We need a palletizing robot arm, complete with its gripper, for public supply warehouses: school meals, hospital stores, food reserves. They buy by framework tender, about 400 a year, and score downtime heavily. If an axis overruns at full speed, something has to stop it, and the warehouse's own fitter must get it going again with hand tools. It must also remember its position through a power cut.

It picks rows of cartons up to 600 x 400 mm, 120 to 260 mm high and 30 kg a row, often in weak recycled board with lids only tucked in. It also lays thin card slip sheets between layers. The pick-up tables have 30 mm rollers lying along the approach at 57 mm pitch, open at the end, and some slope by up to 15 degrees in either direction. I want six cycles a minute, 2,061 mm reach to the wrist and 88 kg at the tool flange, gripper included. Pallets can stand right behind it, so it must turn 180 degrees either way. The tool flange is ISO 9409-1-80-6-M8, since some buyers will fit other tools. Supply is 400 V three-phase from our existing cabinet and air at 6 bar. Halls are dusty and get splashed: IP54. Whole machine under 800 kg, because that's what their trucks lift.

Works cost should stay under €30,000 without the cabinet. We have the usual machine-builder's shop: welding, sheet metal, turning, milling, gear cutting, grinding, painting and assembly. Around us are foundries for sand, investment and die casting, a forge, moulders, heat treaters, an extruder and the big drive and pneumatics suppliers.

## Design

**What the load asks of six axes**

The payload weighs 88 x 9.81 = 863 N. A 30 kg row leaves 58 kg for the gripper, and I budget 55.

A four-axis palletizer with parallel links keeps its tool level for nothing, but it can't follow a table that slopes 15° either way. I take six axes. The shoulder J2 stands 145 mm ahead of J1, the lower arm is 870 mm, and the wrist lies 210 mm up and 1,025 mm forward of J3, which is 1,046 mm in a straight line. Together that makes 2,061 mm.

The worst case for J2 is the arm straight out. The payload gives 863 x 1.916 = 1.65 kN m. Allowing 130 kg for the lower arm, 90 for the elbow with its motors, 30 for the forearm and 12 for the wrist adds about 2.0. A leaning gripper adds up to 0.4, so J2 needs about 4.1 kN m. A 5.5 kW motor through 171:1 gives 5.05 rated, so I need no balancer. J3 needs 0.9 for the payload, 0.4 for the lean and 0.3 for forearm and wrist: 1.6 kN m against 2.28 from 2.9 kW and 145:1.

J1 carries no weight in torque, only inertia, about 820 kg m² laden and stretched out. Its 2,900 N m gives 3.5 rad/s². The tilting moment on its bearing is about 4.6 kN m against 8.8 allowed.

At the wrist I allow 408 N m about J5, where the drive gives 490. That is a lever of 0.47 m under full load, so a laden gripper may lean only about 55°, an estimate still to be tested. J4 has the same drive. J6's 245 N m holds the payload 0.28 m off its axis.

All six reducers are bought cycloidal units whose main bearings are also the joint bearings. That saves a housing and a bearing pair at each joint, though J5's far cheek needs one bearing of its own, and three motor sizes cover six axes. Both choices serve the cost aim.

**Keeping weight away from the wrist**

Three 1.5 kW motors weigh 20 kg. At the wrist they would cost J3 another 20 x 9.81 x 1.046 = 205 N m. I put them behind the elbow and run J5's tube and J6's 15 mm shaft, one inside the other, through J4's hollow reducer. Mitre gears turn the corners in the wrist. The price is a longer gear train and coupled axes, which the controller must untangle. At 350°/s J6's shaft turns at 350 / 6 x 31 = 1,810 rpm. A bearing in the forearm's nose lifts its whirling speed to an estimated 3,100.

Base, turret and lower arm are ductile iron, because they take the blows of J1's and J2's stops. Elbow housing, forearm and wrist body are A356, where weight counts at a long lever; of these only the elbow meets a stop so far, J3's, whose blow is lighter. The lower arm stands on one side only, which puts the screws of both its joints on the outside, where a key reaches them. Its waist is a box of about 204 x 121 mm with 14 mm walls. J2's peak of 12.6 kN m puts about 34 MPa in it, counting the rounded corners.

At 400 a year, sand patterns pay and dies don't. So the arm's castings are cored and sand-cast, then milled where they mate. Brackets are laser-cut, and most are bent. The spur gears are hobbed in 16MnCr5, hardened and ground, as they run at up to about 14 m/s.

**Stopping an arm that overruns**

J1 must turn 180° both ways, and a fixed lug would take its own width out of that. Instead a dog under the turret swings a loose steel bar on the base against one of two cast lugs, and the turn ends at 180.6°. J2 and J3 meet their stops 3° past the controller's limits.

All three use the same nylon block, 54 x 22 x 30 mm, held by one M5 screw; J2 meets two at a time. Less the 9 mm hole for its screw, it starts to yield at 80 MPa x 1,124 mm² = 90 kN, and it takes an estimated 3.2 kJ over the 22 mm above its screw. J1 at 170°/s would carry ½ x 820 x 2.97² = 3.6 kJ. That is more than one block holds, so J1's amplifier holds it to 120°/s and trips above that. It then carries ½ x 820 x 2.09² = 1.8 kJ. The motor's peak of 7,300 N m, pushing on through the block's 22 mm at a lever of 175 mm, adds 0.9, which makes 2.7 kJ. At 3.5 rad/s² a 125° swing takes only 0.06 s longer for it. This is the weakest of the three stops.

**Lifting weak cartons**

Vacuum on a tucked lid lifts the lid. Squeezing the sides at a friction of 0.3 takes 294 / (2 x 0.3) = 490 N, and about double when the arm accelerates, which crushes recycled board. So I lift from below, with twelve 16 mm stainless tines at 57 mm pitch. Each has 5.5 mm of room a side between rollers.

Drawn back, the tips lie inside a stripper plate. A 250 mm stroke puts them 249 mm in front of it, past the middle of a 400 mm carton. Two foam pads hold the row down with 250 N each, about 2.8 kPa on a 600 mm row. With ten tines under the row, the moment at the crossbar is 294 x 0.276 + 500 x 0.232 = 197 N m. That is 53 MPa at the socket's mouth, where the tine is tapped.

To set down, the pads rise and the fork draws back while the plate holds the cartons. That needs about 120 N at a friction of 0.4, and the 32 mm rodless cylinder gives 430. Three suction cups reach 65 mm below the plate for slip sheets and hold 38 N each.

The fork runs on two profile rails. The right one sits against a milled shoulder and the left one is set from it, so the pair can't fight. The cylinder only pushes, through a driver with 0.2 mm at each end.

**Cables, hoses and the limits they set**

The harness rises through J1, loops behind the turret and climbs outside the lower arm. No motor lead passes J4. Air and fieldbus go on to the gripper in a 56 mm conduit, which slides through a guide on the forearm so that one loop feeds all three wrist axes. A full turn of J6 would tear it. With this gripper the controller therefore holds J4 to ±30°, J5 to 30–110° and J6 to -170/+100°. Once J5 passes 90°, it holds J6 to ±80°, which keeps the pads' guide rods off the forearm. With another tool and no conduit, the wrist has its full range.

Nothing but the controller keeps these limits, so J4, J5 and J6 each need a stop with a renewable block just past them. For other tools J5's must move out to the ends of its full range. J4 and J6 may then make a whole turn either way, which no fixed block allows, so theirs must come off and the motors' brakes must stop an overrun. The blocks, the conduit's slack and a way to keep the guide rods off the forearm in an overrun are still to be worked out, and J3 will carry the extra weight.

**Building and servicing it**

The base goes on its 30 mm bed plate, then J1's reducer, the turret, J2 and the lower arm. The elbow, forearm, wrist and gripper are built on benches and join as units. The gripper comes off the adapter's foot in one piece with eight M8. A lithium cell keeps the encoders counting. It sits on a hatch in the connector plate and comes out after four M4 screws.

**Check against the brief**

- Reach: met, 2,061 mm.
- Payload, 88 kg: held at rest at full stretch, within the lean limit, with 4.1 of 5.05 kN m on J2 and 1.6 of 2.28 on J3. The torque in motion isn't shown and has to be worked out over a whole cycle.
- Row of 30 kg: to be tested on the scales. At 55 kg the gripper leaves 33, so it may come out 3 kg heavier and no more.
- Carton height, 120 to 260 mm: met. The pads stand about 296 mm above the tines when raised and 96 when lowered.
- Footprint and roller pitch: met, with the row's 600 mm lying across the tines.
- Slip sheets and weak board: to be tested.
- Slope, 15° both ways: to be tested in each cell. J5's limits allow it while the tines point along the forearm and the forearm points between 5° up and 45° down.
- Six cycles a minute: to be tested. Two 125° swings, four lifts and the gripper's strokes add up to about 8 s.
- Turn of 180° either way: drawn with 0.6° to spare, but not yet sure. That is 1.8 mm at the block, and the lugs' faces are as cast, so they must be milled to size. How long the harness bears the twist is to be tested.
- Overrun and repair by hand: not met on J4 to J6 until they have stops. Then to be tested, J1 first.
- Downtime: not shown. The reducers' life at six cycles a minute has to be calculated, and the repairs timed.
- Position through a power cut: to be tested.
- Tool flange, 400 V and 6 bar: met, with six M8 on an 80 mm circle, 400 V motors and cylinders sized at 6 bar. Whether the cabinet's amplifiers give the motors' 21, 12 and 5 A is still to be asked.
- IP54: to be tested. Lip seals, O-rings and gaskets are there for it, but the joint between base and bed plate has no seal yet and needs one.
- Mass under 800 kg: 678 kg by estimate, to be weighed. Some pieces may come out heavier.
- €30,000: not costed. Sand patterns, shared motors, reducers that serve as joints and the missing balancer serve it.

One more point is open: the stripper plate ends 30 mm below the tines' tops. Where it stands over the layer below, cartons drop that far, which may burst weak board. Unless the buyer confirms that the cartons bear the drop, the plate's lower edge must come up, with open slots for the tines, and the screw heads under the crossbar, which hang 31 mm below the tines' tops, must be sunk into it. That still leaves a drop of 23 mm, set by the crossbar's underside, to be tested with weak board.

The model that follows still has no stops at the wrist. I won't release it until it has them.

design.py (build123d, millimetres) builds the pieces and their assembly, and ends with product, the parts list, where each made piece names the folder of its shop programs. Part 1 of 5:

FILE: design.py
"""Six-axis palletizing arm, 2,061 mm reach, with a fork gripper for cartons."""

import math
from bisect import bisect
from functools import cache
from itertools import accumulate
from typing import NamedTuple

from build123d import *


# ---------------------------------------------------------------- kinds of sizes
class Holes(NamedTuple):
    """Like holes in the face that looks along way and lies at that coordinate; points are the other two coordinates."""

    way: str
    at: float
    points: list
    d: float
    depth: float
    kind: str = "drill"  # drill, tap, ream, mill (a flat recess), seat (a finished bore with a lead-in), groove (in a seat) or port (of a cylinder)
    sink: tuple = (0, 0)  # counterbore: diameter, depth
    fine: float = 0  # pitch of a fine thread
    ramp: bool = False  # an O-ring enters this seat

    @property
    def pitch(self):
        return self.fine or PITCH[self.d]


class Flat(NamedTuple):
    """A faced pad of a casting, between two limits of each of the other two coordinates."""

    way: str
    at: float
    u: tuple
    v: tuple


class Pocket(NamedTuple):
    """A milled pocket, slot or step in the face that looks along way and lies at that coordinate."""

    way: str
    at: float
    u: tuple
    v: tuple
    depth: float
    cutter: float

    @property
    def outline(self):
        return oblong(self.u, self.v, self.cutter / 2 + 0.5)


class Turned(NamedTuple):
    """Outside and bore of a round piece, as (diameter, z) with z rising."""

    outer: list
    inner: list = []
    grooves: list = []  # diameter, from, to


class Gear(NamedTuple):
    module: float
    teeth: int
    width: float
    bore: float
    key: float = 0
    hub: tuple = ()  # diameter, from, to; the teeth start at 0
    recess: tuple = ()  # diameter, floor
    paired: bool = False  # a second keyway lies opposite the first


class Key(NamedTuple):
    width: float
    height: float
    length: float
    seat: float  # depth in the shaft
    square: bool = False  # form B, which bears on its whole length


class Plate(NamedTuple):
    """A piece milled from plate: its outline across axis, between two coordinates."""

    axis: str
    span: tuple
    outline: list
    holes: list
    windows: list = []


class Sheet(NamedTuple):
    """A flat blank. Holes and taps: (x, y, d); bends: (heading, distance from the origin, angle), from the middle out."""

    t: float
    outline: list
    holes: list = []
    taps: list = []
    bends: list = []
    windows: list = []


class Plug(NamedTuple):
    """An angled plug: its cable leaves at rise above the socket's shoulder and reach to the side."""

    thread: float
    pitch: float
    nut: float
    body: float
    rise: float
    reach: float


class Fitting(NamedTuple):
    thread: float
    pitch: float
    depth: float
    flats: float
    d: float
    length: float
    bore: float


class Motor(NamedTuple):
    flange: float
    plate: float
    spigot: float
    circle: float
    screw: int
    length: float
    shaft: float
    shaft_length: float
    key: float
    end_screw: int
    washer: tuple  # bore, diameter, thickness
    plug: Plug  # for power and brake


class Circlip(NamedTuple):
    t: float
    groove: float
    slot: float
    back: float
    lug: tuple  # height, width, hole
    gap: float


class SnapRing(NamedTuple):
    """A retaining ring without lugs, for thin bearings."""

    t: float
    groove: float
    slot: float
    edge: float  # diameter of its free edge


class Reducer(NamedTuple):
    """Each as (diameter, z of its end); z = 0 is the case's mounting face, +z the output side."""

    flange: tuple
    spigot: tuple
    nose: tuple
    carrier: tuple


def polar(r, angle, centre=(0, 0)):
    return centre[0] + r * math.cos(math.radians(angle)), centre[1] + r * math.sin(math.radians(angle))


def circle(d, count, start=0, centre=(0, 0)):
    return [polar(d / 2, start + 360 * k / count, centre) for k in range(count)]


def grid(us, vs):
    return [(u, v) for u in us for v in vs]


def both(half, centre=0):
    return centre - half, centre + half


def slanted(angle, ahead, aside, centre=(0, 0)):
    """The point that lies ahead along a line at that angle, and aside to its left."""
    return polar(aside, angle + 90, polar(ahead, angle, centre))


def oblong(u, v, r=0):
    return [(u[0], v[0], r), (u[1], v[0], r), (u[1], v[1], r), (u[0], v[1], r)]


def mirrored(half):
    """An outline from its half, mirrored in the second coordinate."""
    return half + [(p[0], -p[1], *p[2:]) for p in half[::-1]]


def setback(t):
    """From the line of a square bend to the outside of its flange."""
    return t * (BEND_RADIUS + 1 - math.pi / 4 * (BEND_RADIUS + BEND_K))


def sleeve(bore, d, start, end):
    return Turned([(d, start), (d, end)], [(bore, start), (bore, end)])


def sized(points, d):
    return [(*p, d) for p in points]


# ---------------------------------------------------------------- shop sizes
PITCH = {3: 0.5, 4: 0.7, 5: 0.8, 6: 1, 8: 1.25, 10: 1.5, 12: 1.75, 20: 2.5}
HEAD = {3: (5.5, 2.5), 4: (7, 3), 5: (8.5, 4), 6: (10, 5), 8: (13, 6), 10: (16, 8), 12: (18, 10), 20: (30, 17)}  # ISO 4762: head, key
CLEAR = {3: 3.4, 4: 4.5, 5: 5.5, 6: 6.6, 8: 9, 10: 11, 12: 13.5}  # ISO 273, medium
STOCK = 3  # on machined faces of castings
DRAFT = 1.2
LEAD = 0.5  # lead-in chamfers
RAMP = (1.2, 3.3)  # the 20 degree lead-in for an O-ring: width, depth
PLAY = 0.08  # off a spigot's diameter
PRESS = 0.09  # on a pressed tube's diameter
FIT = 0.01  # k5, ground, on the seats of bearings and keyed gears
POSITION, COVER_POSITION = 0.025, 0.015  # diameter of the zone for dowel holes and spigots that go home together, and for the wrist cover's two dowels
POINT = 140  # drill point
RUN_OUT = 3  # pitches of drilled hole under a thread
BACKLASH, MITRE_BACKLASH = 0.025, 0.04  # of the module, on each gear; the flanks are ground
BEND_RADIUS, BEND_K = 1.5, 0.43  # of the thickness
PLUG_THREAD = dict(d=10, kind="tap", fine=1)  # grease ports, M10 x 1

# ---------------------------------------------------------------- axes
SHOULDER = (145, 540)  # J2 ahead of J1 and above the foot's underside
ARM_LENGTH = 870
ELBOW_RISE = 210
FOREARM_LENGTH = 1025
WRIST_LENGTH = 175
POSE = {"J1": -4, "J2": -41.5, "J3": 25, "J4": 0, "J5": 72, "J6": 3}
RANGE = {"J1": both(180), "J2": (-90, 135), "J3": (-90, 80), "J4": both(360), "J5": both(125), "J6": both(360)}  # J2, J3 and J5 count forward and down
DRESSED_RANGE = {"J4": both(30), "J5": (30, 110), "J6": (-170, 100)}  # the controller's limits with this gripper: within them the conduit's loop over the wrist stays slack
FOREARM_ZONE = {"J5 past": 90, "J6": both(80)}  # with the wrist bent further, the controller keeps the pads' guide rods turned away from the forearm
OVERRUN, J1_OVERRUN = 3, 0.6  # degrees from the ends of J2 and J3, and of J1, to their buffers
# The stops of J1 to J3 share one nylon buffer, which is renewed after a crash. It flows at 80 MPa and spreads, and takes 3.2 kJ in the 22 mm above its screw
BUFFER = (54, 22, 30)
BUFFER_HOLE, BUFFER_TAP = Holes("+Z", BUFFER[2], [(0, 0)], CLEAR[5], BUFFER[2], sink=(9, BUFFER[2] - 3)), Holes("+Z", 0, [(0, 0)], 5, 9, "tap")
ZERO_PIN, ZERO_SEAT = 8, 6  # at their zero, J1 to J3 take a pin through both links, and J4 to J6 a bridge gauge with a peg in each

# ---------------------------------------------------------------- motors, reducers and gears
SMALL_PLUG, LARGE_PLUG = Plug(17, 1, 28, 22, 23, 32), Plug(40, 1.5, 50, 42, 36, 52)
MAIN_MOTOR = Motor(180, 18, 114.3, 200, 12, 269, 35, 79, 10, 10, (10.5, 44, 4), LARGE_PLUG)
ELBOW_MOTOR = MAIN_MOTOR._replace(length=215)
WRIST_MOTOR = Motor(116, 12, 110, 130, 8, 190, 24, 40, 8, 8, (8.4, 30, 3), SMALL_PLUG)
MOTOR_SPIGOT_LENGTH, COLLAR, DRAW = 4, 8, 0.5  # a pinion is drawn against the shaft's collar, and stands past its end
MOTOR_FACE, GEAR_PLANES = 45, {"J4": 104, "J5": 84, "J6": 64}  # of the wrist drives, ahead of J3
J1_MOTOR_FACE, J1_GEAR_Z = 345, 252
J1_REDUCER = Reducer((347, 35), (284, -35), (284, 62), (240, 70))
J2_REDUCER = Reducer((325, 35), (270, -25), (244, 97), (230, 105))
J3_REDUCER = Reducer((258, 27), (200, -20), (196, 78), (176, 85))
J4_REDUCER = Reducer((216, 25), (176, -28), (174, 66), (150, 71))
J5_REDUCER = Reducer((159, 20), (112, -4), (118, 40), (100, 56))
J6_REDUCER = Reducer((128, 11), (96, -23), (96, 13), (82, 17))
REDUCTION = {"J1": 65, "J2": 171, "J3": 145, "J4": 35, "J5": 35, "J6": 31}
PILOT = 3  # how deep a carrier sits in its link
O_RING, O_RING_Z, O_RING_GROOVE = 3, -10, (2.4, 4)  # cord; place on the spigot; groove's depth and width
KEYWAY = {5: 2.3, 8: 3.3, 10: 3.3}  # DIN 6885: depth in the hub, by width
KEY, TUBE_KEY = Key(5, 5, 14, 3, square=True), Key(8, 7, 18, 4)  # DIN 6885 B and A
J6_SHAFT = 15  # each gear of J6 has an N6 bore on this k5 seat, and two keys: 78 MPa at the peak torque
INPUT_GEAR = (50, 8, 115)  # of J2 and J3: diameter, ends from the motor's face
INPUT_SEAL, INPUT_SEAL_DEPTH = (50, 72, 8), 22
TUBE_SEAL, CHEEK_SEAL = (80, 100, 10), (70, 95, 10)
SEAL_CONE = (4.5, 6)  # DIN 3760: off the diameter of a shaft's end, over this length
BEARINGS = {"6001": (12, 28, 8), "6002": (15, 32, 9), "6806": (30, 42, 7), "6812": (60, 78, 10), "6814": (70, 90, 10)}
BEARING_SEATS = {name: (d - FIT, width) for name, (_, d, width) in BEARINGS.items()}  # M7; a floating bearing has an H7 seat of its own size
C3_BEARINGS = ("6002", "6806", "6812")  # both their rings are pressed, so they are bought with the larger clearance
SMALL_SEAT, TUBE_SEAT = BEARING_SEATS["6002"][0], BEARING_SEATS["6806"][0]
NEEDLE = (15, 21, 12)  # HK 1512
BORE_CIRCLIPS = {28: Circlip(1.2, 29.4, 1.3, 2.9, (4.8, 4.4, 2), 5.6), 47: Circlip(1.75, 49.5, 1.85, 4.4, (6.4, 5.5, 2.5), 9), 55: Circlip(2, 58, 2.15, 5, (6.8, 6, 2.5), 10)}  # DIN 472
TUBE_SNAP_RING, CHEEK_SNAP_RING = SnapRing(1.5, 43.2, 1.6, 38.6), SnapRing(1.5, 68.2, 1.6, 73.8)  # SB 42 and SW 70
CIRCLIPS = {15: Circlip(1, 14.3, 1.1, 2.2, (3.6, 3.4, 1.7), 3.3), 30: Circlip(1.5, 28.6, 1.6, 3.5, (5, 4, 2), 4.2), 60: Circlip(2, 57, 2.15, 5.8, (7.4, 5, 2.5), 6.3)}  # DIN 471


def pinion(module, teeth, width, motor, offset):
    """A motor's gear, whose teeth start that far from the motor's face."""
    clamped, recess = motor.shaft_length + DRAW - offset, motor.washer[1] + 2
    return Gear(module, teeth, width, motor.shaft, motor.key, (recess + 10, COLLAR - offset, max(width, clamped)), (recess, clamped) if clamped < width else ())


def groove(shaft, face, side):
    """For a circlip on that side of a gear's face."""
    return (CIRCLIPS[shaft].groove, *sorted((face, face + side * CIRCLIPS[shaft].slot)))


CENTRE_GEAR = Gear(2.5, 70, 22, 90)
PINION_OFFSET = {"J1": J1_MOTOR_FACE - J1_GEAR_Z - CENTRE_GEAR.width - 1, **{j: plane - MOTOR_FACE for j, plane in GEAR_PLANES.items()}}
J1_PINION = pinion(2.5, 42, 24, MAIN_MOTOR, PINION_OFFSET["J1"])
ROLL_GEAR = Gear(2, 72, 14, 60, KEY.width)  # the reducer's thin hollow input takes only the small key
BEND_GEAR = ROLL_GEAR._replace(bore=30, key=TUBE_KEY.width, hub=(40, 0, TUBE_KEY.length))
TWIST_GEAR = ROLL_GEAR._replace(bore=J6_SHAFT - FIT, paired=True)
ROLL_PINION, BEND_PINION, TWIST_PINION = [pinion(2, teeth, ROLL_GEAR.width, WRIST_MOTOR, PINION_OFFSET[j]) for j, teeth in (("J4", 28), ("J5", 28), ("J6", 36))]
CHEEK_GEAR = TWIST_GEAR._replace(teeth=46)
LARGE_MITRE = Gear(2.5, 24, 10, 30, TUBE_KEY.width, (44, 28, 64))  # a mitre gear's hub is measured from the apex
SMALL_MITRE = Gear(2, 20, 8, TWIST_GEAR.bore, KEY.width, (26, 13, 27), paired=True)
MITRE_TOE, MITRE_BACK = SMALL_MITRE.hub[1:]
# Each mitre gear has a shim pack, picked before the gear goes on, from the gauged depth of its shoulder and the mounting distance marked on it
SHIM, LARGE_SHIM, NOSE_SHIM = (15.05, 21, 3), (30.1, 35, 3), (12.05, 18, 2)


def centres(a, b):
    return a.module * (a.teeth + b.teeth) / 2


def bolt_groups(outer, inner, step, start, centre=(0, 0)):
    """A carrier's three groups of six screws."""
    group = [(outer, k * step) for k in (-1.5, -0.5, 0.5, 1.5)] + [(inner, k * step) for k in (-0.7, 0.7)]
    return [polar(d / 2, start + third + a, centre) for third in (0, 120, 240) for d, a in group]


def case_seat(way, at, centre, reducer, depth):
    """For a reducer's spigot with its O-ring."""
    return Holes(way, at, [centre], reducer.spigot[0], depth, "seat", ramp=True)


def bore_groove(way, face, centre, ring):
    """For a retaining ring over that face; way is a positive one."""
    return Holes(way, face + ring.slot, [centre], ring.groove, ring.slot, "groove")


def input_seats(way, at, centre, depth=6):
    """Spigot and seal seat for a motor that drives its reducer directly; what passes the seal weeps out by a slot under the motor's flange."""
    weep = Pocket(way, at, both(4, centre[0]), (centre[1] - MAIN_MOTOR.flange / 2 - 10, centre[1] - MAIN_MOTOR.spigot / 2 + 6), depth, 6)
    return [Holes(way, at, [centre], MAIN_MOTOR.spigot, depth, "seat"), Holes(way, at - depth, [centre], INPUT_SEAL[1], INPUT_SEAL_DEPTH - depth, "seat"), weep]


# ---------------------------------------------------------------- base
FOOT, FOOT_HEIGHT, FOOT_CORNER = 455, 32, 58
BASE_TOP = 170
BASE_FLOOR = (112, 130)
COLUMN = [(0, 10), (202, 10), (202, FOOT_HEIGHT - 1), (184, FOOT_HEIGHT + 2, 14), (175, BASE_TOP + STOCK), (0, BASE_TOP + STOCK)]
RIB = [(25, 196, 64, 40), (160, 170, 30, 26)]  # height, distance from J1, length, width
BOX_REAR, BOX_FRONT, BOX_HALF, BOX_TOP = -380, -218, 137, 210
BOX_WALL = 14
NECK_HALF, NECK_TOP = 112, 160
BASE_ROOM = [(0, -STOCK), (162, -STOCK), (158, BASE_FLOOR[0], 15), (44, BASE_FLOOR[0]), (44, BASE_FLOOR[1]), (139, BASE_FLOOR[1], 3), (139, BASE_TOP + STOCK), (0, BASE_TOP + STOCK)]
ANCHOR_HOLES = Holes("+Z", FOOT_HEIGHT, grid(both(140), both(192.5)) + grid(both(200), both(160)), 22, FOOT_HEIGHT + STOCK, sink=(39, 2))
BASE_PIN_HOLES = Holes("-Z", 0, grid([0], both(212)), 12, FOOT_HEIGHT + 1, "ream")
DIAMOND_PIN = Turned([(12 + 2 * FIT, -20), (12 + 2 * FIT, 0), (11.9, 0), (11.9, 20)])  # the round dowel places the base, and this pin only sets its heading
DIAMOND_RELIEF = [(-7, 0.3), (0, 4.4), (7, 0.3), (7, 7), (-7, 7)]  # off its head, toward the dowel and away from it
EARTH_TAP = Holes("-Z", 0, [(-178, -200)], 8, FOOT_HEIGHT + 3, "tap")
EARTH_FACE = Holes("+Z", FOOT_HEIGHT, EARTH_TAP.points, 20, 1, "mill")  # bare metal under the lug
JACK_TAPS = Holes("-Z", 0, grid(both(205), both(196)), 10, FOOT_HEIGHT + 3, "tap")
BOX_TAPS = Holes("+Z", BOX_TOP, grid((-366, -304), both(122)), 6, 8, "tap")
BED_PLATE = Sheet(30, oblong(both(240), both(240), 20), sized(BASE_PIN_HOLES.points, 12), sized(ANCHOR_HOLES.points, 20))  # the pedestal's top, which closes the base
J1_CASE_TAPS = Holes("+Z", BASE_TOP, circle(322, 16, 11.25), 12, 24, "tap")
PANEL_TAPS = Holes("-X", BOX_REAR, grid(both(124), (25, 107, 189)), 6, 12, "tap")
STOP_BAR_AT, STOP_BAR_HALF, STOP_SWING = (-343, 0), 17, 26  # a buffer on the turret's dog swings the bar against a lug on either side, so that J1 ends just past 180 degrees
PIVOT_BOSS, PIVOT_FACE, BOX_LUG_TOP = 48, 212.5, 232
PIVOT, PIVOT_THREAD, PIVOT_HEAD, PIVOT_WASHER = (12, 30), (10, 16), (18, 9), (13.5, 44, 4)  # ISO 7379: diameters and lengths
BOX_LUG = [(*slanted(STOP_SWING, ahead, STOP_BAR_HALF, STOP_BAR_AT), 4) for ahead in (74, 128)] + [(-222, 110, 6), (-283, 110, 6)]
LUG_ROOF = (-296, 182)  # the box's roof is thicker under the lugs: rear end, underside
J1_ZERO_AT = (-256, 80)
J1_ZERO_PORT = Holes("+Z", BOX_LUG_TOP, [J1_ZERO_AT], depth=13, sink=(16, 3), **PLUG_THREAD)  # a plug keeps the pin's hole clean
J1_INLET = Holes("+Y", 178, [(0, BASE_FLOOR[1] - 1.5)], depth=12, sink=(16, 2), **PLUG_THREAD)  # into the sump under the reducer
PIVOT_TAP = Holes("+Z", PIVOT_FACE, [STOP_BAR_AT], PIVOT_THREAD[0], 22, "tap")
PIVOT_SEAT = Holes("+Z", PIVOT_FACE, [STOP_BAR_AT], PIVOT[0], 5, "seat")  # the screw's shoulder stands in it and keeps the blow off the thread
BASE_CUTS = [
    Flat("-Z", 0, (BOX_REAR - 10, FOOT / 2 + 2), both(FOOT / 2 + 2)), BASE_PIN_HOLES, EARTH_TAP, JACK_TAPS,
    Holes("+Z", BASE_TOP + STOCK, [(0, 0)], 356, STOCK, "mill"),
    case_seat("+Z", BASE_TOP, (0, 0), J1_REDUCER, 36),
    Holes("+Z", BASE_FLOOR[1], [(0, 0)], TUBE_SEAL[1], 11, "seat"),
    ANCHOR_HOLES, EARTH_FACE, J1_CASE_TAPS, BOX_TAPS,
    Holes("+Z", PIVOT_FACE + STOCK, [STOP_BAR_AT], PIVOT_BOSS + 2, STOCK, "mill"), PIVOT_TAP, PIVOT_SEAT, J1_ZERO_PORT, Holes("+Z", BOX_LUG_TOP, [J1_ZERO_AT], ZERO_PIN, 30, "ream"),
    J1_INLET, Holes("+Y", J1_INLET.at, J1_INLET.points, 9, 55),
    Flat("-X", BOX_REAR, both(BOX_HALF + 2), (-STOCK, BOX_TOP + 2)), PANEL_TAPS,
]
STOP_BAR = Sheet(20, mirrored([(-STOP_BAR_HALF, -STOP_BAR_HALF, 16), (166, -STOP_BAR_HALF, 20), (193, -5, 6)]), [(0, 0, PIVOT[0] + 0.1)])  # the dog lifts it off a lug by its point
STOP_BAR_RELIEF = Pocket("-Z", 0, (174, 198), both(STOP_BAR_HALF + 9), 7, 16)  # the point passes over the reducer's screws
CONNECTOR_AT, CONNECTOR_SCREWS = (35, 105), grid(both(16), both(65))  # size 24 B housing
CONNECTOR_WINDOW = oblong(both(17.5, CONNECTOR_AT[0]), both(56, CONNECTOR_AT[1]), 3)
AIR_INLETS, USER_SOCKET_AT = grid([95], (70, 115)), (-85, 165)
AIR_INLET, USER_SOCKET = Fitting(16, 1, 12, 19, 17, 24, 7), Fitting(20, 1.5, 12, 30, 28, 70, 0)
BOARD, BOARD_AT, BOARD_SCREWS, STANDOFF = (80, 70, 1.6), (-62, 80), grid(both(35), both(30)), 10
BOARD_HOLE, BOARD_PLUG, CELL_X = 3.2, (22, 0), -18
HOLDER_HOLES = Holes("+Z", BOARD[2], [(CELL_X + 6, 23.25), (CELL_X - 6, -23.25)], 2.65, BOARD[2])  # AA holder
HATCH_WINDOW, HATCH_SCREWS = oblong(both(BOARD[0] / 2 + 3), both(BOARD[1] / 2 + 3), 3), grid(both(40), both(46))  # the board and its cell come out on a hatch
HATCH = Sheet(4, oblong(both(53), both(54), 6), sized(HATCH_SCREWS, CLEAR[4]), sized(BOARD_SCREWS, 3))
RELIEF_SCREWS_AT, RELIEF_SCREWS = (-3, 80), grid(both(15), [0])  # of the bracket that holds the harness and comes out with the plate
PANEL = Sheet(5, oblong(both(134), (6, 207), 8), sized(PANEL_TAPS.points, CLEAR[6]),
              [(CONNECTOR_AT[0] + u, CONNECTOR_AT[1] + v, 4) for u, v in CONNECTOR_SCREWS] + [(BOARD_AT[0] + u, BOARD_AT[1] + v, 4) for u, v in HATCH_SCREWS]
              + [(RELIEF_SCREWS_AT[0], RELIEF_SCREWS_AT[1] + v, 6) for v, _ in RELIEF_SCREWS] + [(*p, *AIR_INLET[:2]) for p in AIR_INLETS] + [(*USER_SOCKET_AT, *USER_SOCKET[:2])],
              windows=[CONNECTOR_WINDOW, [(BOARD_AT[0] + u, BOARD_AT[1] + v, r) for u, v, r in HATCH_WINDOW]])
BOX_MOUTH = oblong(both(116), (BOX_WALL, BOX_TOP - BOX_WALL), 12)
GASKET, GASKET_SQUEEZE = Sheet(1.5, PANEL.outline, PANEL.holes, windows=[BOX_MOUTH]), 0.3
HATCH_GASKET = Sheet(GASKET.t, HATCH.outline, HATCH.holes, windows=[HATCH_WINDOW])

# ---------------------------------------------------------------- turret
TURRET_SEAT = BASE_TOP + J1_REDUCER.carrier[1]
DECK_RADIUS, DECK = 185, (235, 293)
NOSE = [(100, -90), (236, -90, 20), (236, 90, 40), (150, 150, 30), (100, 150)]
FORK_LUGS, FORK_LUG_HALF, FORK_LUG_END, FORK_LUG_TOP = both(125), 25, 228, 281
TURRET_EAR = [(-165, 20), (-140, 98), (-272, 98, 16), (-272, 64, 16)]
J1_MOTOR_ANGLE = 120
J1_MOTOR_AT = polar(centres(CENTRE_GEAR, J1_PINION), J1_MOTOR_ANGLE)
MOTOR_BOSS = sized(circle(264, 4, J1_MOTOR_ANGLE + 45, J1_MOTOR_AT), 26)
CHEEK_RADIUS, CHEEK = 176, (-75, 20)
WEB_REAR, WEB_FACES, WEB_EDGE = 52, (CHEEK[0] + 2, CHEEK[1] - 10), 8
CHEEK_WEB = [(WEB_REAR, 280), (228, 280), (314, 490), (145, 540), (22, 420), (WEB_REAR, 385, 30)]
WEB_HEEL, WEB_BLEND = oblong((WEB_REAR, 140), WEB_FACES, WEB_EDGE), 14  # the end that the arm's weight pulls on is blended into the deck
BUTTRESS = [(205, 280), (230, 280), (322, 505, 150), (310, 600), (292, 594), (302, 508, 130)]
BUTTRESS_SIDE = [(0, 270), (108, 270), (100, 360, 80), (48, 480, 150), (18, 602), (0, 602)]
CHEEK_LUG, CHEEK_LUG_Y = [(112, 690), (136, 754, 10), (184, 750, 2), (184, 741, 3), (196, 740, 3), (197, 753, 2), (230, 750, 10), (238, 660)], (-62, -40)
J2_ZERO_AT = (21, 194)  # from J2
TURRET_ROOM = [(0, DECK[0]), (147, DECK[0]), (146, TURRET_SEAT - PILOT), (93, TURRET_SEAT - PILOT), (93, 278, 3), (37, 278), (37, DECK[1]), (0, DECK[1])]
DECK_ROOM = [(127, DECK[0]), (171, DECK[0]), (169, 269, 8), (129, 269, 8)]
WEB_ROOM, WEB_ROOM_Y = [(68, 300, 12), (110, 284, 20), (214, 284, 12), (272, 438, 8), (145, 378, 146), (68, 414, 8)], (-44, -8)  # a wall parts it from the J2 grease room
WEB_HOLE, WEB_HOLE_AT, WEB_DRAIN = 50, (160, 332), (131, 156)  # its core leaves through the side and the floor
PINION_ROOM = [(0, 247), (60, 247, 3), (60, 328, 3), (54, 334), (54, J1_MOTOR_FACE + STOCK), (0, J1_MOTOR_FACE + STOCK)]
J2_FLOOR, J2_BOSS_END = -8, -14  # of the grease room, and of the bosses on it behind the motor's threads
CHEEK_ROOM = [(0, CHEEK[0] - STOCK), (132, CHEEK[0] - STOCK), (132, J2_FLOOR, 12), (29, J2_FLOOR), (29, CHEEK[1] + STOCK), (0, CHEEK[1] + STOCK)]
J2_TAP_BOSS = [(0, CHEEK[1]), (19, CHEEK[1]), (19, J2_FLOOR), (14, J2_FLOOR, 5), (11, J2_BOSS_END, 3), (0, J2_BOSS_END)]
TURRET_CIRCLE, SUNK_SCREWS = 210, (49, 62, 87, 153)  # the screws at these angles stand in wells in the motor's boss
TURRET_HOLES = Holes("+Z", DECK[1], [polar(TURRET_CIRCLE / 2, a) for a in (*SUNK_SCREWS, 23, 36, *range(187, 293, 15))], CLEAR[12], 58, sink=(21, 1))
TURRET_WELLS = Holes("+Z", J1_MOTOR_FACE, TURRET_HOLES.points[:len(SUNK_SCREWS)], TURRET_HOLES.sink[0], J1_MOTOR_FACE - DECK[1] + TURRET_HOLES.sink[1], "mill")
TURRET_DOWEL_ANGLE = 340  # the carrier's pilot centres the turret, and a diamond pin only sets its heading
TURRET_DOWEL = Holes("-Z", TURRET_SEAT, [polar(TURRET_CIRCLE / 2, TURRET_DOWEL_ANGLE)], 12, 21, "ream")
J1_MOTOR_TAPS = Holes("+Z", J1_MOTOR_FACE, circle(MAIN_MOTOR.circle, 4, J1_MOTOR_ANGLE + 45, J1_MOTOR_AT), 12, 22, "tap")
J2_MOTOR_TAPS = Holes("+Y", CHEEK[1], circle(MAIN_MOTOR.circle, 4, 45, SHOULDER), 12, 20, "tap")
J2_CASE_TAPS = Holes("-Y", CHEEK[0], circle(300, 16, 11.25, SHOULDER), 12, 24, "tap")
LOOP_PLATE_ANGLE, LOOP_BRACKET_ANGLE, DECK_SCREWS = 200, 252, grid((140, 166), both(18))
DECK_TAPS = Holes("+Z", DECK[1], [slanted(a, u, v) for a in (LOOP_PLATE_ANGLE, LOOP_BRACKET_ANGLE) for u, v in DECK_SCREWS], 8, 15, "tap")
DOG_REACH, DOG_Z = 133, (DECK[0] - BUFFER[1], DECK[0] + 23)  # a buffer's middle along the stop bar; the dog's underside and top


def dog_buffer(side):
    """On the dog, for the clockwise (-1) or the other end (1) of J1, where it lies flat on the swung bar."""
    bar = Rot(0, 0, -side * (RANGE["J1"][1] + J1_OVERRUN)) * Pos(*STOP_BAR_AT) * Rot(0, 0, -side * STOP_SWING)
    return bar * Pos(DOG_REACH, side * (STOP_BAR_HALF + BUFFER[2]), DECK[0] - BUFFER[1] / 2 - PLAY) * Rot(side * 90, 0, 0)


DOG_X, DOG_HALF = (174, NOSE[1][0] - 2), 56  # its plate is let into the nose, whose walls take the blow
DOG_PLATE = oblong(DOG_X, both(DOG_HALF - PLAY / 2), 12)
DOG_WEDGE = mirrored([tuple((dog_buffer(1) * Pos(u, 0, 0)).position)[:2] for u in (2 - BUFFER[0] / 2, BUFFER[0] / 2)])
DOG_HOLES = Holes("-Z", DECK[0], grid(both(16, sum(DOG_X) / 2), both(42)), CLEAR[12], DOG_Z[1] - DECK[0], sink=(20, 13))
DOG_POCKET = Pocket("-Z", DECK[0], (DOG_X[0], DOG_X[1] + 16), both(DOG_HALF), DOG_HOLES.depth, 16)
DOG_TAPS = Holes("-Z", DOG_Z[1], DOG_HOLES.points, 12, 19, "tap")
LIMIT_SEATS = Holes("-Z", DECK[0], [polar(209, a) for a in both(53)], 30, 20, "mill")  # pins under the front lugs would narrow the range
LIMIT_TAPS = Holes("-Z", DECK[0] + LIMIT_SEATS.depth, LIMIT_SEATS.points, 10, 15, "tap")
HEEL, HEEL_REACH, HEEL_Y = 155, 108, -153  # where a heel of the lower arm meets its buffers: off the arm's middle, along the arm, across


def shoulder_buffers(side):
    """The pair on the stop block, for the rear (-1) or the front end (1) of J2."""
    middle = Pos(SHOULDER[0], HEEL_Y, SHOULDER[1]) * Rot(0, RANGE["J2"][side > 0], 0) * Pos(side * (HEEL + BUFFER[2]), 0, HEEL_REACH) * Rot(0, -side * 90, 0)
    return [middle * Pos(0, y, 0) for y in both(BUFFER[1] / 2 + 0.1)]


STOP_SEAT, STOP_REAR, STOP_TOP, STOP_HALF = 305, 2, SHOULDER[1] - HEEL - BUFFER[2], 25
STOP_TOE = slanted(90 - RANGE["J2"][1], HEEL_REACH + BUFFER[0] / 2 + 3, -HEEL - BUFFER[2], SHOULDER)
STOP_RIDGE = STOP_TOE[0] + (STOP_TOP - STOP_TOE[1]) * math.tan(math.radians(RANGE["J2"][1]))
STOP_HOLES = Holes("+Z", STOP_TOP, grid((17, 57), [HEEL_Y]), CLEAR[12], STOP_TOP - STOP_SEAT, sink=(20, 13))
STOP_TENON = 15  # it ends clear of the slot's floor, so that the block stands on its seat
STOP_SLOT = Pocket("+Z", STOP_SEAT, (74, 104), both(STOP_HALF + 12, HEEL_Y), STOP_TENON + 0.5, 16)  # for the block's tenon, which takes the front stop's thrust
STOP_STEPS = [Pocket("-Z", STOP_SEAT - STOP_TENON, u, STOP_SLOT.v, STOP_TENON, 20) for u in ((STOP_REAR - 2, STOP_SLOT.u[0]), (STOP_SLOT.u[1] - PLAY, STOP_SLOT.u[1] + 24))]
STOP_BLOCK = Plate("Y", both(STOP_HALF, HEEL_Y), [(STOP_REAR, STOP_STEPS[0].at), (STOP_TOE[0], STOP_STEPS[0].at), STOP_TOE, (STOP_RIDGE, STOP_TOP), (STOP_REAR, STOP_TOP)], [*STOP_STEPS, STOP_HOLES])
STOP_PAD = Flat("+Z", STOP_SEAT, (STOP_REAR - 6, 120), both(STOP_HALF + 4, HEEL_Y))
STOP_TAPS = Holes("+Z", STOP_SEAT, STOP_HOLES.points, 12, 26, "tap")
J1_OUTLET = Holes("+Z", DECK[1], [polar(72, 48)], depth=18, sink=(16, 1), **PLUG_THREAD)  # over the reducer
J2_GREASE = Holes("+Y", CHEEK[1], [polar(112, a, SHOULDER) for a in (90, 270)], depth=31, **PLUG_THREAD)  # vent and outlet on the motor's side
J1_MOTOR_PAD = Holes("+Z", J1_MOTOR_FACE + STOCK, [J1_MOTOR_AT], 246, STOCK, "mill")
TURRET_CUTS = [
    Holes("-Z", TURRET_SEAT - PILOT, [(0, 0)], J1_REDUCER.carrier[0], PILOT, "seat"),
    Holes("-Z", 278, [(0, 0)], TUBE_SEAL[0], 16, "seat"), TURRET_DOWEL, DOG_POCKET, DOG_TAPS, LIMIT_SEATS, LIMIT_TAPS,
    Holes("-Z", DECK[0], [J1_ZERO_AT], ZERO_PIN, FORK_LUG_TOP - DECK[0] + 1, "ream"),
    Holes("+Z", J1_MOTOR_FACE, [J1_MOTOR_AT], MAIN_MOTOR.spigot, 18, "seat"),
    J1_MOTOR_TAPS, DECK_TAPS, STOP_PAD, STOP_SLOT, STOP_TAPS, J1_OUTLET,
    Holes("-Y", CHEEK[0] - STOCK, [SHOULDER], 2 * CHEEK_RADIUS + 2, STOCK, "mill"),
    case_seat("-Y", CHEEK[0], SHOULDER, J2_REDUCER, 27), J2_CASE_TAPS,
    Holes("-Y", CHEEK_LUG_Y[0], [(208, 726)], 11, 23), Holes("-Y", CHEEK_LUG_Y[0], [(SHOULDER[0] + J2_ZERO_AT[0], SHOULDER[1] + J2_ZERO_AT[1])], ZERO_PIN, 23, "ream"),
    Holes("+Y", CHEEK[1] + STOCK, [SHOULDER], 250, STOCK, "mill"), *input_seats("+Y", CHEEK[1], SHOULDER), J2_MOTOR_TAPS, J2_GREASE,
]
CABLE_TUBE = Turned([(80 - SEAL_CONE[0], 112), (80, 112 + SEAL_CONE[1]), (80, 276), (80 + PRESS, 278), (80 + PRESS, DECK[1]), (79, DECK[1] + 3), (79, 318)], [(72, 112), (72, 318)])
CENTRE_GEAR_HOLES = Holes("+Z", CENTRE_GEAR.width, circle(108, 6), CLEAR[6], CENTRE_GEAR.width, sink=(11, 7))
J1_HUB = Turned([(124, -80), (124, 0), (CENTRE_GEAR.bore - PLAY, 0), (CENTRE_GEAR.bore - PLAY, 8)], [(83, -80), (83, 8)])
GAITER = [(300, 0, 0, 39.6, 39.5), (318, 0, 0, 39.6, 39.5), (330, 18, 5, 60, 47), (344, 34, 9, 74, 51), (356, 40, 7, 74, 48), (370, 48, 10, 80, 53), (384, 54, 7, 74, 48),
          (398, 58, 8, 66, 46), (410, 60, 8, 48, 32), (415, 62, 8, 24, 15)]  # height, lean to the rear and aside, inside radii
GAITER_TURN, GAITER_MOUTH = J1_MOTOR_ANGLE - 90, (-8, 374)

# ---------------------------------------------------------------- lower arm
ARM_PARTING, ARM_WALL = -175, 14
ARM_ROWS = [(z, -half, half, outer, inner, n, ARM_PARTING) for z, half, outer, inner, n in (
    (10, 131, -244, -131, 6), (100, 125, -246, -130, 6), (210, 110, -246, -126, 5), (340, 102, -245, -124, 5),
    (560, 103, -245, -124, 5), (720, 111, -245, -128, 5), (790, 112, -236, -131, 5), (866, 110, -198, -131, 5))]
ARM_ROOM_SPAN = (138, 757)
SHOULDER_HUB = [(0, -128), (136, -128, 4), (138, ARM_PARTING), (134, -250, 9), (0, -250)]
ELBOW_HUB = [(0, -128), (113, -128, 3), (115, ARM_PARTING), (112, -184, 6), (92, -200, 10), (0, -200)]
SHOULDER_FLOOR, ELBOW_FLOOR = -214, -199
SHOULDER_POCKET = [(0, SHOULDER_FLOOR), (114, SHOULDER_FLOOR, 6), (121, -260), (0, -260)]
ELBOW_POCKET = [(-84, 745, 60), (84, 745, 60), (88, 957, 86), (-88, 957, 86)]
SHOULDER_SEAT = CHEEK[0] - J2_REDUCER.carrier[1]
ELBOW_CHEEK = (-85, -25)
ELBOW_SEAT = ELBOW_CHEEK[0] - J3_REDUCER.carrier[1]
CORE_HOLES, CORE_HOLE = (330, 600), 72
STOP_FACE = Flat("-X", -146, (ARM_PARTING - 1, ARM_PARTING + 27), (205, 310))
STOP_LUGS = [[(-90, 170), (STOP_FACE.at - STOCK, 215, 8), (STOP_FACE.at - STOCK, 305, 8), (-90, 305)], [(-90, 575), (-136, 595, 8), (-134, 635, 8), (-90, 690)], [(90, 735), (124, 750, 5), (124, 785, 5), (90, 800)]]
HEELS = [[(side * x, z, r) for x, z, r in ((120, -45, 0), (*slanted(OVERRUN, HEEL, 30), 60), (*slanted(OVERRUN, HEEL, HEEL_REACH + 38), 8), (95, 200, 0))] for side in (-1, 1)]
RIM_BOSSES, RIM_BOSS_TOP = [polar(129, a) for a in (-5, -60, -120, -175)], -254
SCALLOPS, SCALLOP_FLOOR = [polar(106, a, (0, ARM_LENGTH)) for a in both(28, 90)], -184
POCKET_RECESS = oblong(both(34), (748, 774), 12)
HORN, HORN_RADIUS, HORN_END, HORN_STOP = 40, 162, -120, 37  # the elbow's two horns: diameter, distance from J3, end; they meet their buffers this many degrees off the arm's middle
ELBOW_BUFFER_Y = -101
POST_WIDTH, POST_Y, POST_FACE, POST_BACK = 58, (-142, -89), HORN / 2 + BUFFER[2], 204  # the buffers stand on either side of a post on the arm's inner face
POST_SIDE = [slanted(HORN_STOP, u, STOCK - POST_FACE) for u in both(POST_WIDTH / 2, HORN_RADIUS)] + [(POST_BACK, 48)]  # below J3, aside
POST_CUTS = [Flat("+Z", 0, both(POST_WIDTH / 2 + 3), both(BUFFER[1] / 2 + 2)), BUFFER_TAP]
J3_ZERO_AT = (0, -150)  # from J3
ARM_ZERO_HOLES = Holes("+Y", POST_Y[1], [J2_ZERO_AT, (0, ARM_LENGTH + J3_ZERO_AT[1])], ZERO_PIN, 14, "ream")


def elbow_buffer(side):
    """On the post, for the upper (-1) or the lower end (1) of J3."""
    return Pos(0, ELBOW_BUFFER_Y, ARM_LENGTH) * Rot(0, -side * HORN_STOP, 0) * Pos(-side * POST_FACE, 0, -HORN_RADIUS) * Rot(0, side * 90, 0)


ARM_PADS, ARM_PAD, ARM_PAD_SCREWS = [(268, -250), (545, -262)], (150, 36), grid([0], both(52))  # each pad: height on the arm, face
SHOULDER_HOLES = Holes("-Y", SHOULDER_FLOOR, bolt_groups(192, 148, 14, 90), CLEAR[12], 38, sink=(20, 13))
ELBOW_HOLES = Holes("-Y", ELBOW_FLOOR, bolt_groups(146, 108, 16, 270, (0, ARM_LENGTH)), CLEAR[10], 33, sink=(17.5, 11))
ARM_PAD_TAPS = [Holes("-Y", y, [(v, z) for _, v in ARM_PAD_SCREWS], 8, 15, "tap") for z, y in ARM_PADS]
ARM_GREASE = Holes("-Y", ELBOW_FLOOR, [(0, ARM_LENGTH + 38)], depth=12, sink=(16, 1), **PLUG_THREAD)  # feeds through the carrier
J2_INLET = ARM_GREASE._replace(at=SHOULDER_FLOOR, points=[(0, -45)])
ARM_PAD_FACES = [Flat("-Y", y, both(ARM_PAD[0] / 2 + 1), both(ARM_PAD[1] / 2 + 1, z)) for z, y in ARM_PADS]
ARM_SEATS = [Holes("+Y", ARM_PARTING, [(0, 0)], J2_REDUCER.carrier[0], ARM_PARTING - SHOULDER_SEAT, "seat"), Holes("+Y", ELBOW_SEAT + PILOT, [(0, ARM_LENGTH)], J3_REDUCER.carrier[0], PILOT, "seat")]
ARM_CUTS = [
    *ARM_SEATS, *ARM_PAD_FACES, STOP_FACE, SHOULDER_HOLES, ELBOW_HOLES, *ARM_PAD_TAPS,
    ARM_GREASE, Holes("-Y", ELBOW_FLOOR, ARM_GREASE.points, 9, ELBOW_HOLES.depth), J2_INLET, Holes("-Y", SHOULDER_FLOOR, J2_INLET.points, 9, SHOULDER_HOLES.depth),
    Holes("-Y", ELBOW_FLOOR, [(0, ARM_LENGTH + 70)], 24, 3, "mill"), Holes("-Y", ARM_PARTING, [(-130, 260)], 13.5, 28), ARM_ZERO_HOLES,
    Holes("-Y", RIM_BOSS_TOP, RIM_BOSSES, 6, 12, "tap"), Holes("-Y", SCALLOP_FLOOR, SCALLOPS, 5, 7, "tap"),
    Holes("-Y", SHOULDER_FLOOR, circle(168, 3, 90), 8, 12), Holes("-Y", ELBOW_FLOOR, circle(168, 3, 270, (0, ARM_LENGTH)), 8, 12),
]

# ---------------------------------------------------------------- elbow
ROLL_AXIS = (0, ELBOW_RISE)
ELBOW_CHEEK_RADIUS = 131
ELBOW_WEB = [(-126, 0), (-153, 96, 40), (-146, 136, 24), (62, 136, 3), (62, 160), (190, 160), (168, 56, 24), (120, 20)]
HORNS = [polar(HORN_RADIUS, end - 90 + side * (HORN_STOP + OVERRUN)) for side, end in zip((-1, 1), RANGE["J3"])]
HORN_RIBS = [[(-140, 104, 4), (-136, 131, 16), (-40, 131, 1), (-84, 108, 60), (-112, 92, 4)], [(156, 84, 4), (152, 156, 4), (76, 156, 4), (76, 116, 4), (126, 72, 4)]]  # they back the horns against the gear case
HORN_RIB_END = ELBOW_BUFFER_Y - BUFFER[1] / 2
ELBOW_EAR = [(-44, -116), (-14, -165, 14), (14, -165, 14), (44, -116)]
GEAR_FACE, BARREL_FACE = 61, 215
GEAR_WALL = [(-162, 140, 12), (-46, 140, 12), (0, 115, 86), (46, 140, 12), (162, 140, 12), (162, 268, 16), (90, 304, 20), (90, 410, 6), (-90, 410, 6), (-90, 304, 20), (-162, 268, 16)]
GEAR_WALL_FRONT, GEAR_CASE_FRONT, GEAR_ROOM_FRONT = 90, 130, 120
PINION_WELL = 98

BEND_WELL = [(0, GEAR_FACE - STOCK), (PINION_WELL / 2, GEAR_FACE - STOCK), (PINION_WELL / 2, GEAR_PLANES["J4"], 15), (0, GEAR_PLANES["J4"])]  # short and rounded: the web pulls on its wall
PINION_DOME = (60, 105)  # over the J6 pinion's screw: diameter, front
BARREL_RADIUS = 108
SHELF_FRONT, SHELF_HALF, SHELF = 175, 88, (386, 410)
SIDE_PAD, SIDE_PAD_FACE = oblong((94, 172), (150, 302), 12), -164
SIDE_MOTOR_DROP = 5  # degrees below the forearm's axis
WRIST_MOTORS_AT = {"J4": polar(centres(ROLL_GEAR, ROLL_PINION), -SIDE_MOTOR_DROP, ROLL_AXIS), "J5": polar(centres(BEND_GEAR, BEND_PINION), 180 + SIDE_MOTOR_DROP, ROLL_AXIS),
                   "J6": polar(centres(TWIST_GEAR, TWIST_PINION), 90, ROLL_AXIS)}
BARREL_FLOOR = 134
BARREL_ROOM = [(0, GEAR_FACE - STOCK), (77, GEAR_FACE - STOCK), (77, GEAR_ROOM_FRONT, 3), (35, GEAR_ROOM_FRONT), (35, BARREL_FLOOR), (85, BARREL_FLOOR, 8), (85, BARREL_FACE + STOCK), (0, BARREL_FACE + STOCK)]
ELBOW_ROOM = [(0, ELBOW_CHEEK[0] - STOCK), (97, ELBOW_CHEEK[0] - STOCK), (97, -66), (84, -66), (84, -53, 4), (29, -53), (29, ELBOW_CHEEK[1] + STOCK), (0, ELBOW_CHEEK[1] + STOCK)]
J3_CASE_TAPS = Holes("-Y", ELBOW_CHEEK[0], circle(238, 16, 11.25), 10, 31, "tap")
J3_MOTOR_TAPS = Holes("+Y", ELBOW_CHEEK[1], circle(MAIN_MOTOR.circle, 4, 45), 12, 25, "tap")
J3_GREASE = Holes("+Y", ELBOW_CHEEK[1], [polar(99, 180)], depth=12, **PLUG_THREAD)
J4_INLET = Holes("+Y", BARREL_RADIUS + 1, [(160, ELBOW_RISE)], depth=26, sink=(16, 2), **PLUG_THREAD)
J4_OUTLET = Holes("-Y", SIDE_PAD_FACE, [(161, 276)], depth=12, **PLUG_THREAD)
J4_CASE_TAPS = Holes("+X", BARREL_FACE, circle(197, 12, 15, ROLL_AXIS), 8, 23, "tap")
PLATE_SCREWS, SUNK_PLATE_SCREWS = grid(both(76), (285, 396)) + grid(both(128), [271]), grid(both(66), [148])  # the sunk pair lies under the motors
MOTOR_PLATE_TAPS = Holes("-X", GEAR_FACE, PLATE_SCREWS + SUNK_PLATE_SCREWS, 6, 18, "tap")
MOTOR_PLATE_DOWELS = Holes("-X", GEAR_FACE, grid(both(76), [340]), 6, 11, "ream")
SHELF_TAPS = Holes("+Z", SHELF[1], [(78, -58), (78, 58), (160, 58)], 8, 17, "tap")
REAR_STAND_AT, STAND_SCREWS, STAND_GAP = (140, -50), grid([0], both(11)), 10
STAND_RELIEFS = Holes("+Z", SHELF[1], [(REAR_STAND_AT[0] + v, y) for y in both(STAND_GAP, REAR_STAND_AT[1]) for _, v in STAND_SCREWS], 8, 6)  # under the screws' tips
SWING_TAPS = Holes("-Y", SIDE_PAD_FACE, grid((120, 158), (166, 254)), 8, 15, "tap")
GUARD_TAPS = Holes("-Y", SIDE_PAD_FACE, grid((108, 138), [288]), 8, 15, "tap")
ELBOW_CUTS = [
    Holes("-Y", ELBOW_CHEEK[0] - STOCK, [(0, 0)], 2 * ELBOW_CHEEK_RADIUS + 2, STOCK, "mill"),
    case_seat("-Y", ELBOW_CHEEK[0], (0, 0), J3_REDUCER, 22), J3_CASE_TAPS,
    Flat("-Y", SIDE_PAD_FACE, (93, 173), (149, 303)), SWING_TAPS, GUARD_TAPS, Holes("-Y", HORN_END, HORNS[1:], 10, 10, "tap"),
    J4_INLET, J4_OUTLET, Holes("-Y", SIDE_PAD_FACE, J4_OUTLET.points, 9, 119), Holes("-Y", GEAR_WALL[0][0], grid([72], (202, 232)), 5, 6, "tap"),
    Holes("+Y", ELBOW_CHEEK[1] + STOCK, [(0, 0)], 2 * ELBOW_CHEEK_RADIUS + 2, STOCK, "mill"), *input_seats("+Y", ELBOW_CHEEK[1], (0, 0)), J3_MOTOR_TAPS,
    J3_GREASE, Holes("+Y", ELBOW_CHEEK[1], J3_GREASE.points, 9, 39), Holes("-Y", ELBOW_CHEEK[0] + 1, [J3_ZERO_AT], ZERO_PIN, 27, "ream"),
    Flat("-X", GEAR_FACE, both(163), (139.5, SHELF[1] + STOCK + 1)), Holes("-X", GEAR_FACE - STOCK, [ROLL_AXIS], 168, STOCK, "mill"), MOTOR_PLATE_TAPS, MOTOR_PLATE_DOWELS,
    Holes("+X", BARREL_FACE + STOCK, [ROLL_AXIS], 2 * BARREL_RADIUS + 2, STOCK, "mill"),
    case_seat("+X", BARREL_FACE, ROLL_AXIS, J4_REDUCER, 30),
    Holes("+X", BARREL_FLOOR, [ROLL_AXIS], *BEARING_SEATS["6812"], "seat"), J4_CASE_TAPS,
    Flat("+Z", SHELF[1], (GEAR_FACE - STOCK, SHELF_FRONT + 1), both(SHELF_HALF + 3)), SHELF_TAPS, STAND_RELIEFS,
    Holes("+Y", BARREL_RADIUS, [(204, ELBOW_RISE)], ZERO_SEAT, 8, "ream"),
]
MOTOR_PLATE_HOLES = Holes("-X", MOTOR_FACE, PLATE_SCREWS, CLEAR[6], 16)
SUNK_PLATE_HOLES = MOTOR_PLATE_HOLES._replace(points=SUNK_PLATE_SCREWS, sink=(11, 6.5))
WRIST_MOTOR_TAPS = Holes("-X", MOTOR_FACE, [p for at in WRIST_MOTORS_AT.values() for p in circle(WRIST_MOTOR.circle, 4, 45, at)], 8, 19, "tap")
GEAR_GREASE = Holes("-X", MOTOR_FACE, grid([0], (168, 248)), depth=19, **PLUG_THREAD)
MOTOR_PLATE = Plate("X", (MOTOR_FACE, GEAR_FACE), GEAR_WALL, [
    Holes("+X", GEAR_FACE, list(WRIST_MOTORS_AT.values()), WRIST_MOTOR.spigot, 16, "seat"), Holes("+X", GEAR_FACE, [ROLL_AXIS], BEARINGS["6002"][1], 10, "seat"),
    Holes("+X", GEAR_FACE - 10, [ROLL_AXIS], 26, 3, "mill"), Holes("+X", GEAR_FACE, MOTOR_PLATE_DOWELS.points, 6, 10, "ream"), MOTOR_PLATE_HOLES, SUNK_PLATE_HOLES, WRIST_MOTOR_TAPS, GEAR_GREASE])

# ---------------------------------------------------------------- forearm
ROOT_SEAT = BARREL_FACE + J4_REDUCER.carrier[1]
ROOT_FACE = ROOT_SEAT - PILOT
ROOT = [(0, ROOT_FACE - STOCK), (86, ROOT_FACE - STOCK), (86, 312, 2), (83, 316, 2), (82, 408, 4), (70, 420), (0, 420)]
FOREARM_ROWS = [(x, -half, half, low, high, n, 0) for x, half, low, high, n in (
    (400, 79, -79, 79, 2), (450, 66, -65, 67, 2), (510, 54, -51, 58, 2.1), (600, 48, -42, 55, 2.2), (760, 44, -38, 54, 2.3), (880, 43, -37, 51, 2.4), (940, 42, -38, 44, 2.6), (1005, 42, -40, 41, 3))]
HEAD_CENTRE = (FOREARM_LENGTH, 0)
HEAD_RADIUS, HEAD_FACES = 58, (-47, 44)
HEAD_PROFILE = [(0, HEAD_FACES[0] - STOCK), (80, HEAD_FACES[0] - STOCK), (80, -31, 2), (HEAD_RADIUS, -31, 3), (HEAD_RADIUS, HEAD_FACES[1] + STOCK, 6), (0, HEAD_FACES[1] + STOCK)]
FOREARM_PADS, FOREARM_PAD_TOP = (600, 795), 68
FOREARM_PAD = [(-125, 26), (-125, 38), (-28, 54, 28), (-20, FOREARM_PAD_TOP + STOCK), (20, FOREARM_PAD_TOP + STOCK), (28, 54, 28), (125, 38), (125, 26)]  # from the side
FOREARM_PAD_PLAN = [(-125, 0, 10), (0, -42, 100), (125, 0, 10), (0, 42, 100)]
RIDGE, SIDE_RIDGE = [(404, 68, 18), (550, 44, 11)], [(402, 69, 15), (560, 38, 10)]  # along the top and the sides of the root: place, distance from the axis, radius
ROOT_PAD = oblong((322, 402), both(22), 6)
ROOT_SIDE_PADS, ROOT_SIDE_PAD_HALF = oblong((320, 405), both(87), 5), 14
HEAD_BOSS, HEAD_BOSS_AT = 18, (941, 16)
TUBE_BEARING = FOREARM_LENGTH - LARGE_MITRE.hub[2] - 2 * LARGE_SHIM[2] - BEARINGS["6806"][2]  # rear face of the bearing that locates the bend tube
TUBE_SEAT_MOUTH, NECK = TUBE_BEARING + 12, (38, TUBE_BEARING - 18)  # the neck round the tube is bored with the seat: diameter, rear end
NOSE_SEAT, NOSE_AT, NOSE_MOUTH = (55, 5), FOREARM_LENGTH + 34, FOREARM_LENGTH + 46  # of the housing whose bearing locates the twist shaft beside its mitre gear
NOSE_BEARING, CAP, CAP_AT = (2, 10), (32, 7), 13  # in that housing
NOSE_HOUSING = Turned([(NOSE_SEAT[0] + 5 * FIT, 0), (NOSE_SEAT[0] + 5 * FIT, NOSE_SEAT[1]), (40, NOSE_SEAT[1]), (40, CAP_AT + CAP[1])],
                      [(23, 0), (23, NOSE_BEARING[0]), *[(BEARING_SEATS["6001"][0], z) for z in (NOSE_BEARING[0], CAP_AT)], (CAP[0], CAP_AT), (CAP[0], CAP_AT + CAP[1])])
NOSE_GROOVE = bore_groove("+Z", NOSE_BEARING[1], (0, 0), BORE_CIRCLIPS[28])
FOREARM_ROOM = [(0, ROOT_FACE - STOCK), (44, ROOT_FACE - STOCK), (44, 322), (71, 332, 8), (70, 400, 20), (43, 510, 100), (34, 600, 100), (30, 760), (29, 922, 10),
                *[(NECK[0] / 2 - STOCK, x) for x in (939, TUBE_SEAT_MOUTH + STOCK)], (28, TUBE_SEAT_MOUTH + STOCK, 3), (35, 992, 10), (35, FOREARM_LENGTH),
                *[(NOSE_SEAT[0] / 2 - 2 - STOCK, x) for x in (FOREARM_LENGTH + 10, FOREARM_LENGTH + 82)], (0, FOREARM_LENGTH + 82)]
HEAD_ROOM, HEAD_ROOM_AT = [(0, HEAD_FACES[0] - STOCK), (36.5, HEAD_FACES[0] - STOCK), (36.5, 29, 4), (0, 29)], (FOREARM_LENGTH - 2, 0)  # both large mitre gears go in this way
NECK_BORES = [Holes("+X", NOSE_AT, [(0, 0)], NOSE_SEAT[0] - 5, NOSE_AT - TUBE_SEAT_MOUTH, "mill"), Holes("+X", TUBE_SEAT_MOUTH, [(0, 0)], TUBE_SEAT, TUBE_SEAT_MOUTH - TUBE_BEARING, "seat"),
              Holes("+X", TUBE_BEARING, [(0, 0)], NECK[0], TUBE_BEARING - NECK[1], "mill")]
ROOT_TAPS = Holes("-X", ROOT_SEAT, circle(120, 8, 22.5), 10, 23, "tap")
J5_CASE_TAPS = Holes("-Y", HEAD_FACES[0], circle(144, 12, 15, HEAD_CENTRE), 6, 18, "tap")
TRUNNION_PILOT, TRUNNION_CIRCLE = 44, 53
TRUNNION_TAPS = Holes("+Y", HEAD_FACES[1], circle(TRUNNION_CIRCLE, 6, 0, HEAD_CENTRE), 5, 18, "tap")
J5_OUTLET = Holes("+Z", HEAD_RADIUS, [HEAD_CENTRE], depth=26, sink=(16, 4), **PLUG_THREAD)
FOREARM_PAD_TAPS = Holes("+Z", FOREARM_PAD_TOP, [(x + v, y) for x in FOREARM_PADS for y in both(STAND_GAP) for _, v in STAND_SCREWS], 6, 14, "tap")
FOREARM_CUTS = [
    Holes("-X", ROOT_FACE - STOCK, [(0, 0)], 174, STOCK, "mill"), Holes("-X", ROOT_FACE, [(0, 0)], J4_REDUCER.carrier[0], PILOT, "seat"), ROOT_TAPS,
    Holes("+X", NOSE_MOUTH + 35, [(0, 0)], 78, 35, "mill"), Holes("+X", NOSE_MOUTH, [(0, 0)], NOSE_SEAT[0], NOSE_MOUTH - NOSE_AT, "seat"),
    bore_groove("+X", NOSE_AT + NOSE_SEAT[1], (0, 0), BORE_CIRCLIPS[NOSE_SEAT[0]]),
    *NECK_BORES, bore_groove("+X", TUBE_BEARING + BEARINGS["6806"][2], (0, 0), TUBE_SNAP_RING),
    Holes("-Y", HEAD_FACES[0] - STOCK, [HEAD_CENTRE], 162, STOCK, "mill"), Holes("-Y", HEAD_FACES[0], [HEAD_CENTRE], J5_REDUCER.spigot[0], 4.5, "seat"), J5_CASE_TAPS,
    Holes("+Y", HEAD_FACES[1] + STOCK, [HEAD_CENTRE], 2 * HEAD_RADIUS + 2, STOCK, "mill"), Holes("+Y", HEAD_FACES[1], [HEAD_CENTRE], TRUNNION_PILOT, 18, "seat"), TRUNNION_TAPS, J5_OUTLET,
    *[Flat("+Z", FOREARM_PAD_TOP, both(26, x), both(40)) for x in FOREARM_PADS], FOREARM_PAD_TAPS,
    Holes("+Z", 88, grid((340, 384), both(11)), 5, 9, "tap"),
    Holes("+Y", ROOT[1][0], [(300, 0)], ZERO_SEAT, 8, "ream"), Holes("+Z", HEAD_PROFILE[1][0], [(FOREARM_LENGTH, -39)], ZERO_SEAT, 8, "ream"),
]
TUBE_ENDS = (GEAR_PLANES["J5"] - 4, FOREARM_LENGTH - 28.6)
TUBE_BORE, REAR_TUBE_BEARING = 17, GEAR_PLANES["J4"] + 4  # this bearing floats in the J4 input
BEND_TUBE = Turned([(30 + FIT, TUBE_ENDS[0]), (30 + FIT, REAR_TUBE_BEARING + 7), (34, REAR_TUBE_BEARING + 7), (34, TUBE_BEARING), (30 + FIT, TUBE_BEARING), (30 + FIT, TUBE_ENDS[1])],
                   [(TUBE_BORE, TUBE_ENDS[0]), (TUBE_BORE, TUBE_ENDS[1] - 13), (NEEDLE[1] - 2 * FIT, TUBE_ENDS[1] - 13), (NEEDLE[1] - 2 * FIT, TUBE_ENDS[1])],
                   [groove(30, GEAR_PLANES["J5"], -1)])  # the needle bearing's seat is N6
BEND_TUBE_KEYS = (GEAR_PLANES["J5"] + TUBE_KEY.length / 2, FOREARM_LENGTH - 54)
J5_INPUT_KEY = LARGE_MITRE.hub[1] + TUBE_KEY.length / 2 + 1
SHAFT_END = 10  # from the apex
NEEDLE_TRACK = (GEAR_PLANES["J6"] + TWIST_GEAR.width + LEAD, FOREARM_LENGTH - MITRE_BACK - LEAD)  # h5 from groove to groove
# The twist shaft turns at 1810 rpm at most; it would whirl at 2100 rpm on its rear and its needle bearing alone, and at 3100 with the nose bearing
TWIST_SHAFT = Turned([(15 + FIT, GEAR_FACE - 12), (15 + FIT, NEEDLE_TRACK[0]), *[(15, z) for z in NEEDLE_TRACK], (15 + FIT, NEEDLE_TRACK[1]), (15 + FIT, FOREARM_LENGTH - SHAFT_END),
                      (14.8, FOREARM_LENGTH - SHAFT_END + 1), (14.8, NOSE_AT), (12, NOSE_AT), (12, NOSE_AT + NOSE_BEARING[1] - DRAW)], [],
                     [groove(15, GEAR_FACE - 9, -1), groove(15, GEAR_PLANES["J6"] + TWIST_GEAR.width, 1), groove(15, FOREARM_LENGTH - MITRE_BACK, -1), groove(15, FOREARM_LENGTH - MITRE_TOE, 1)])
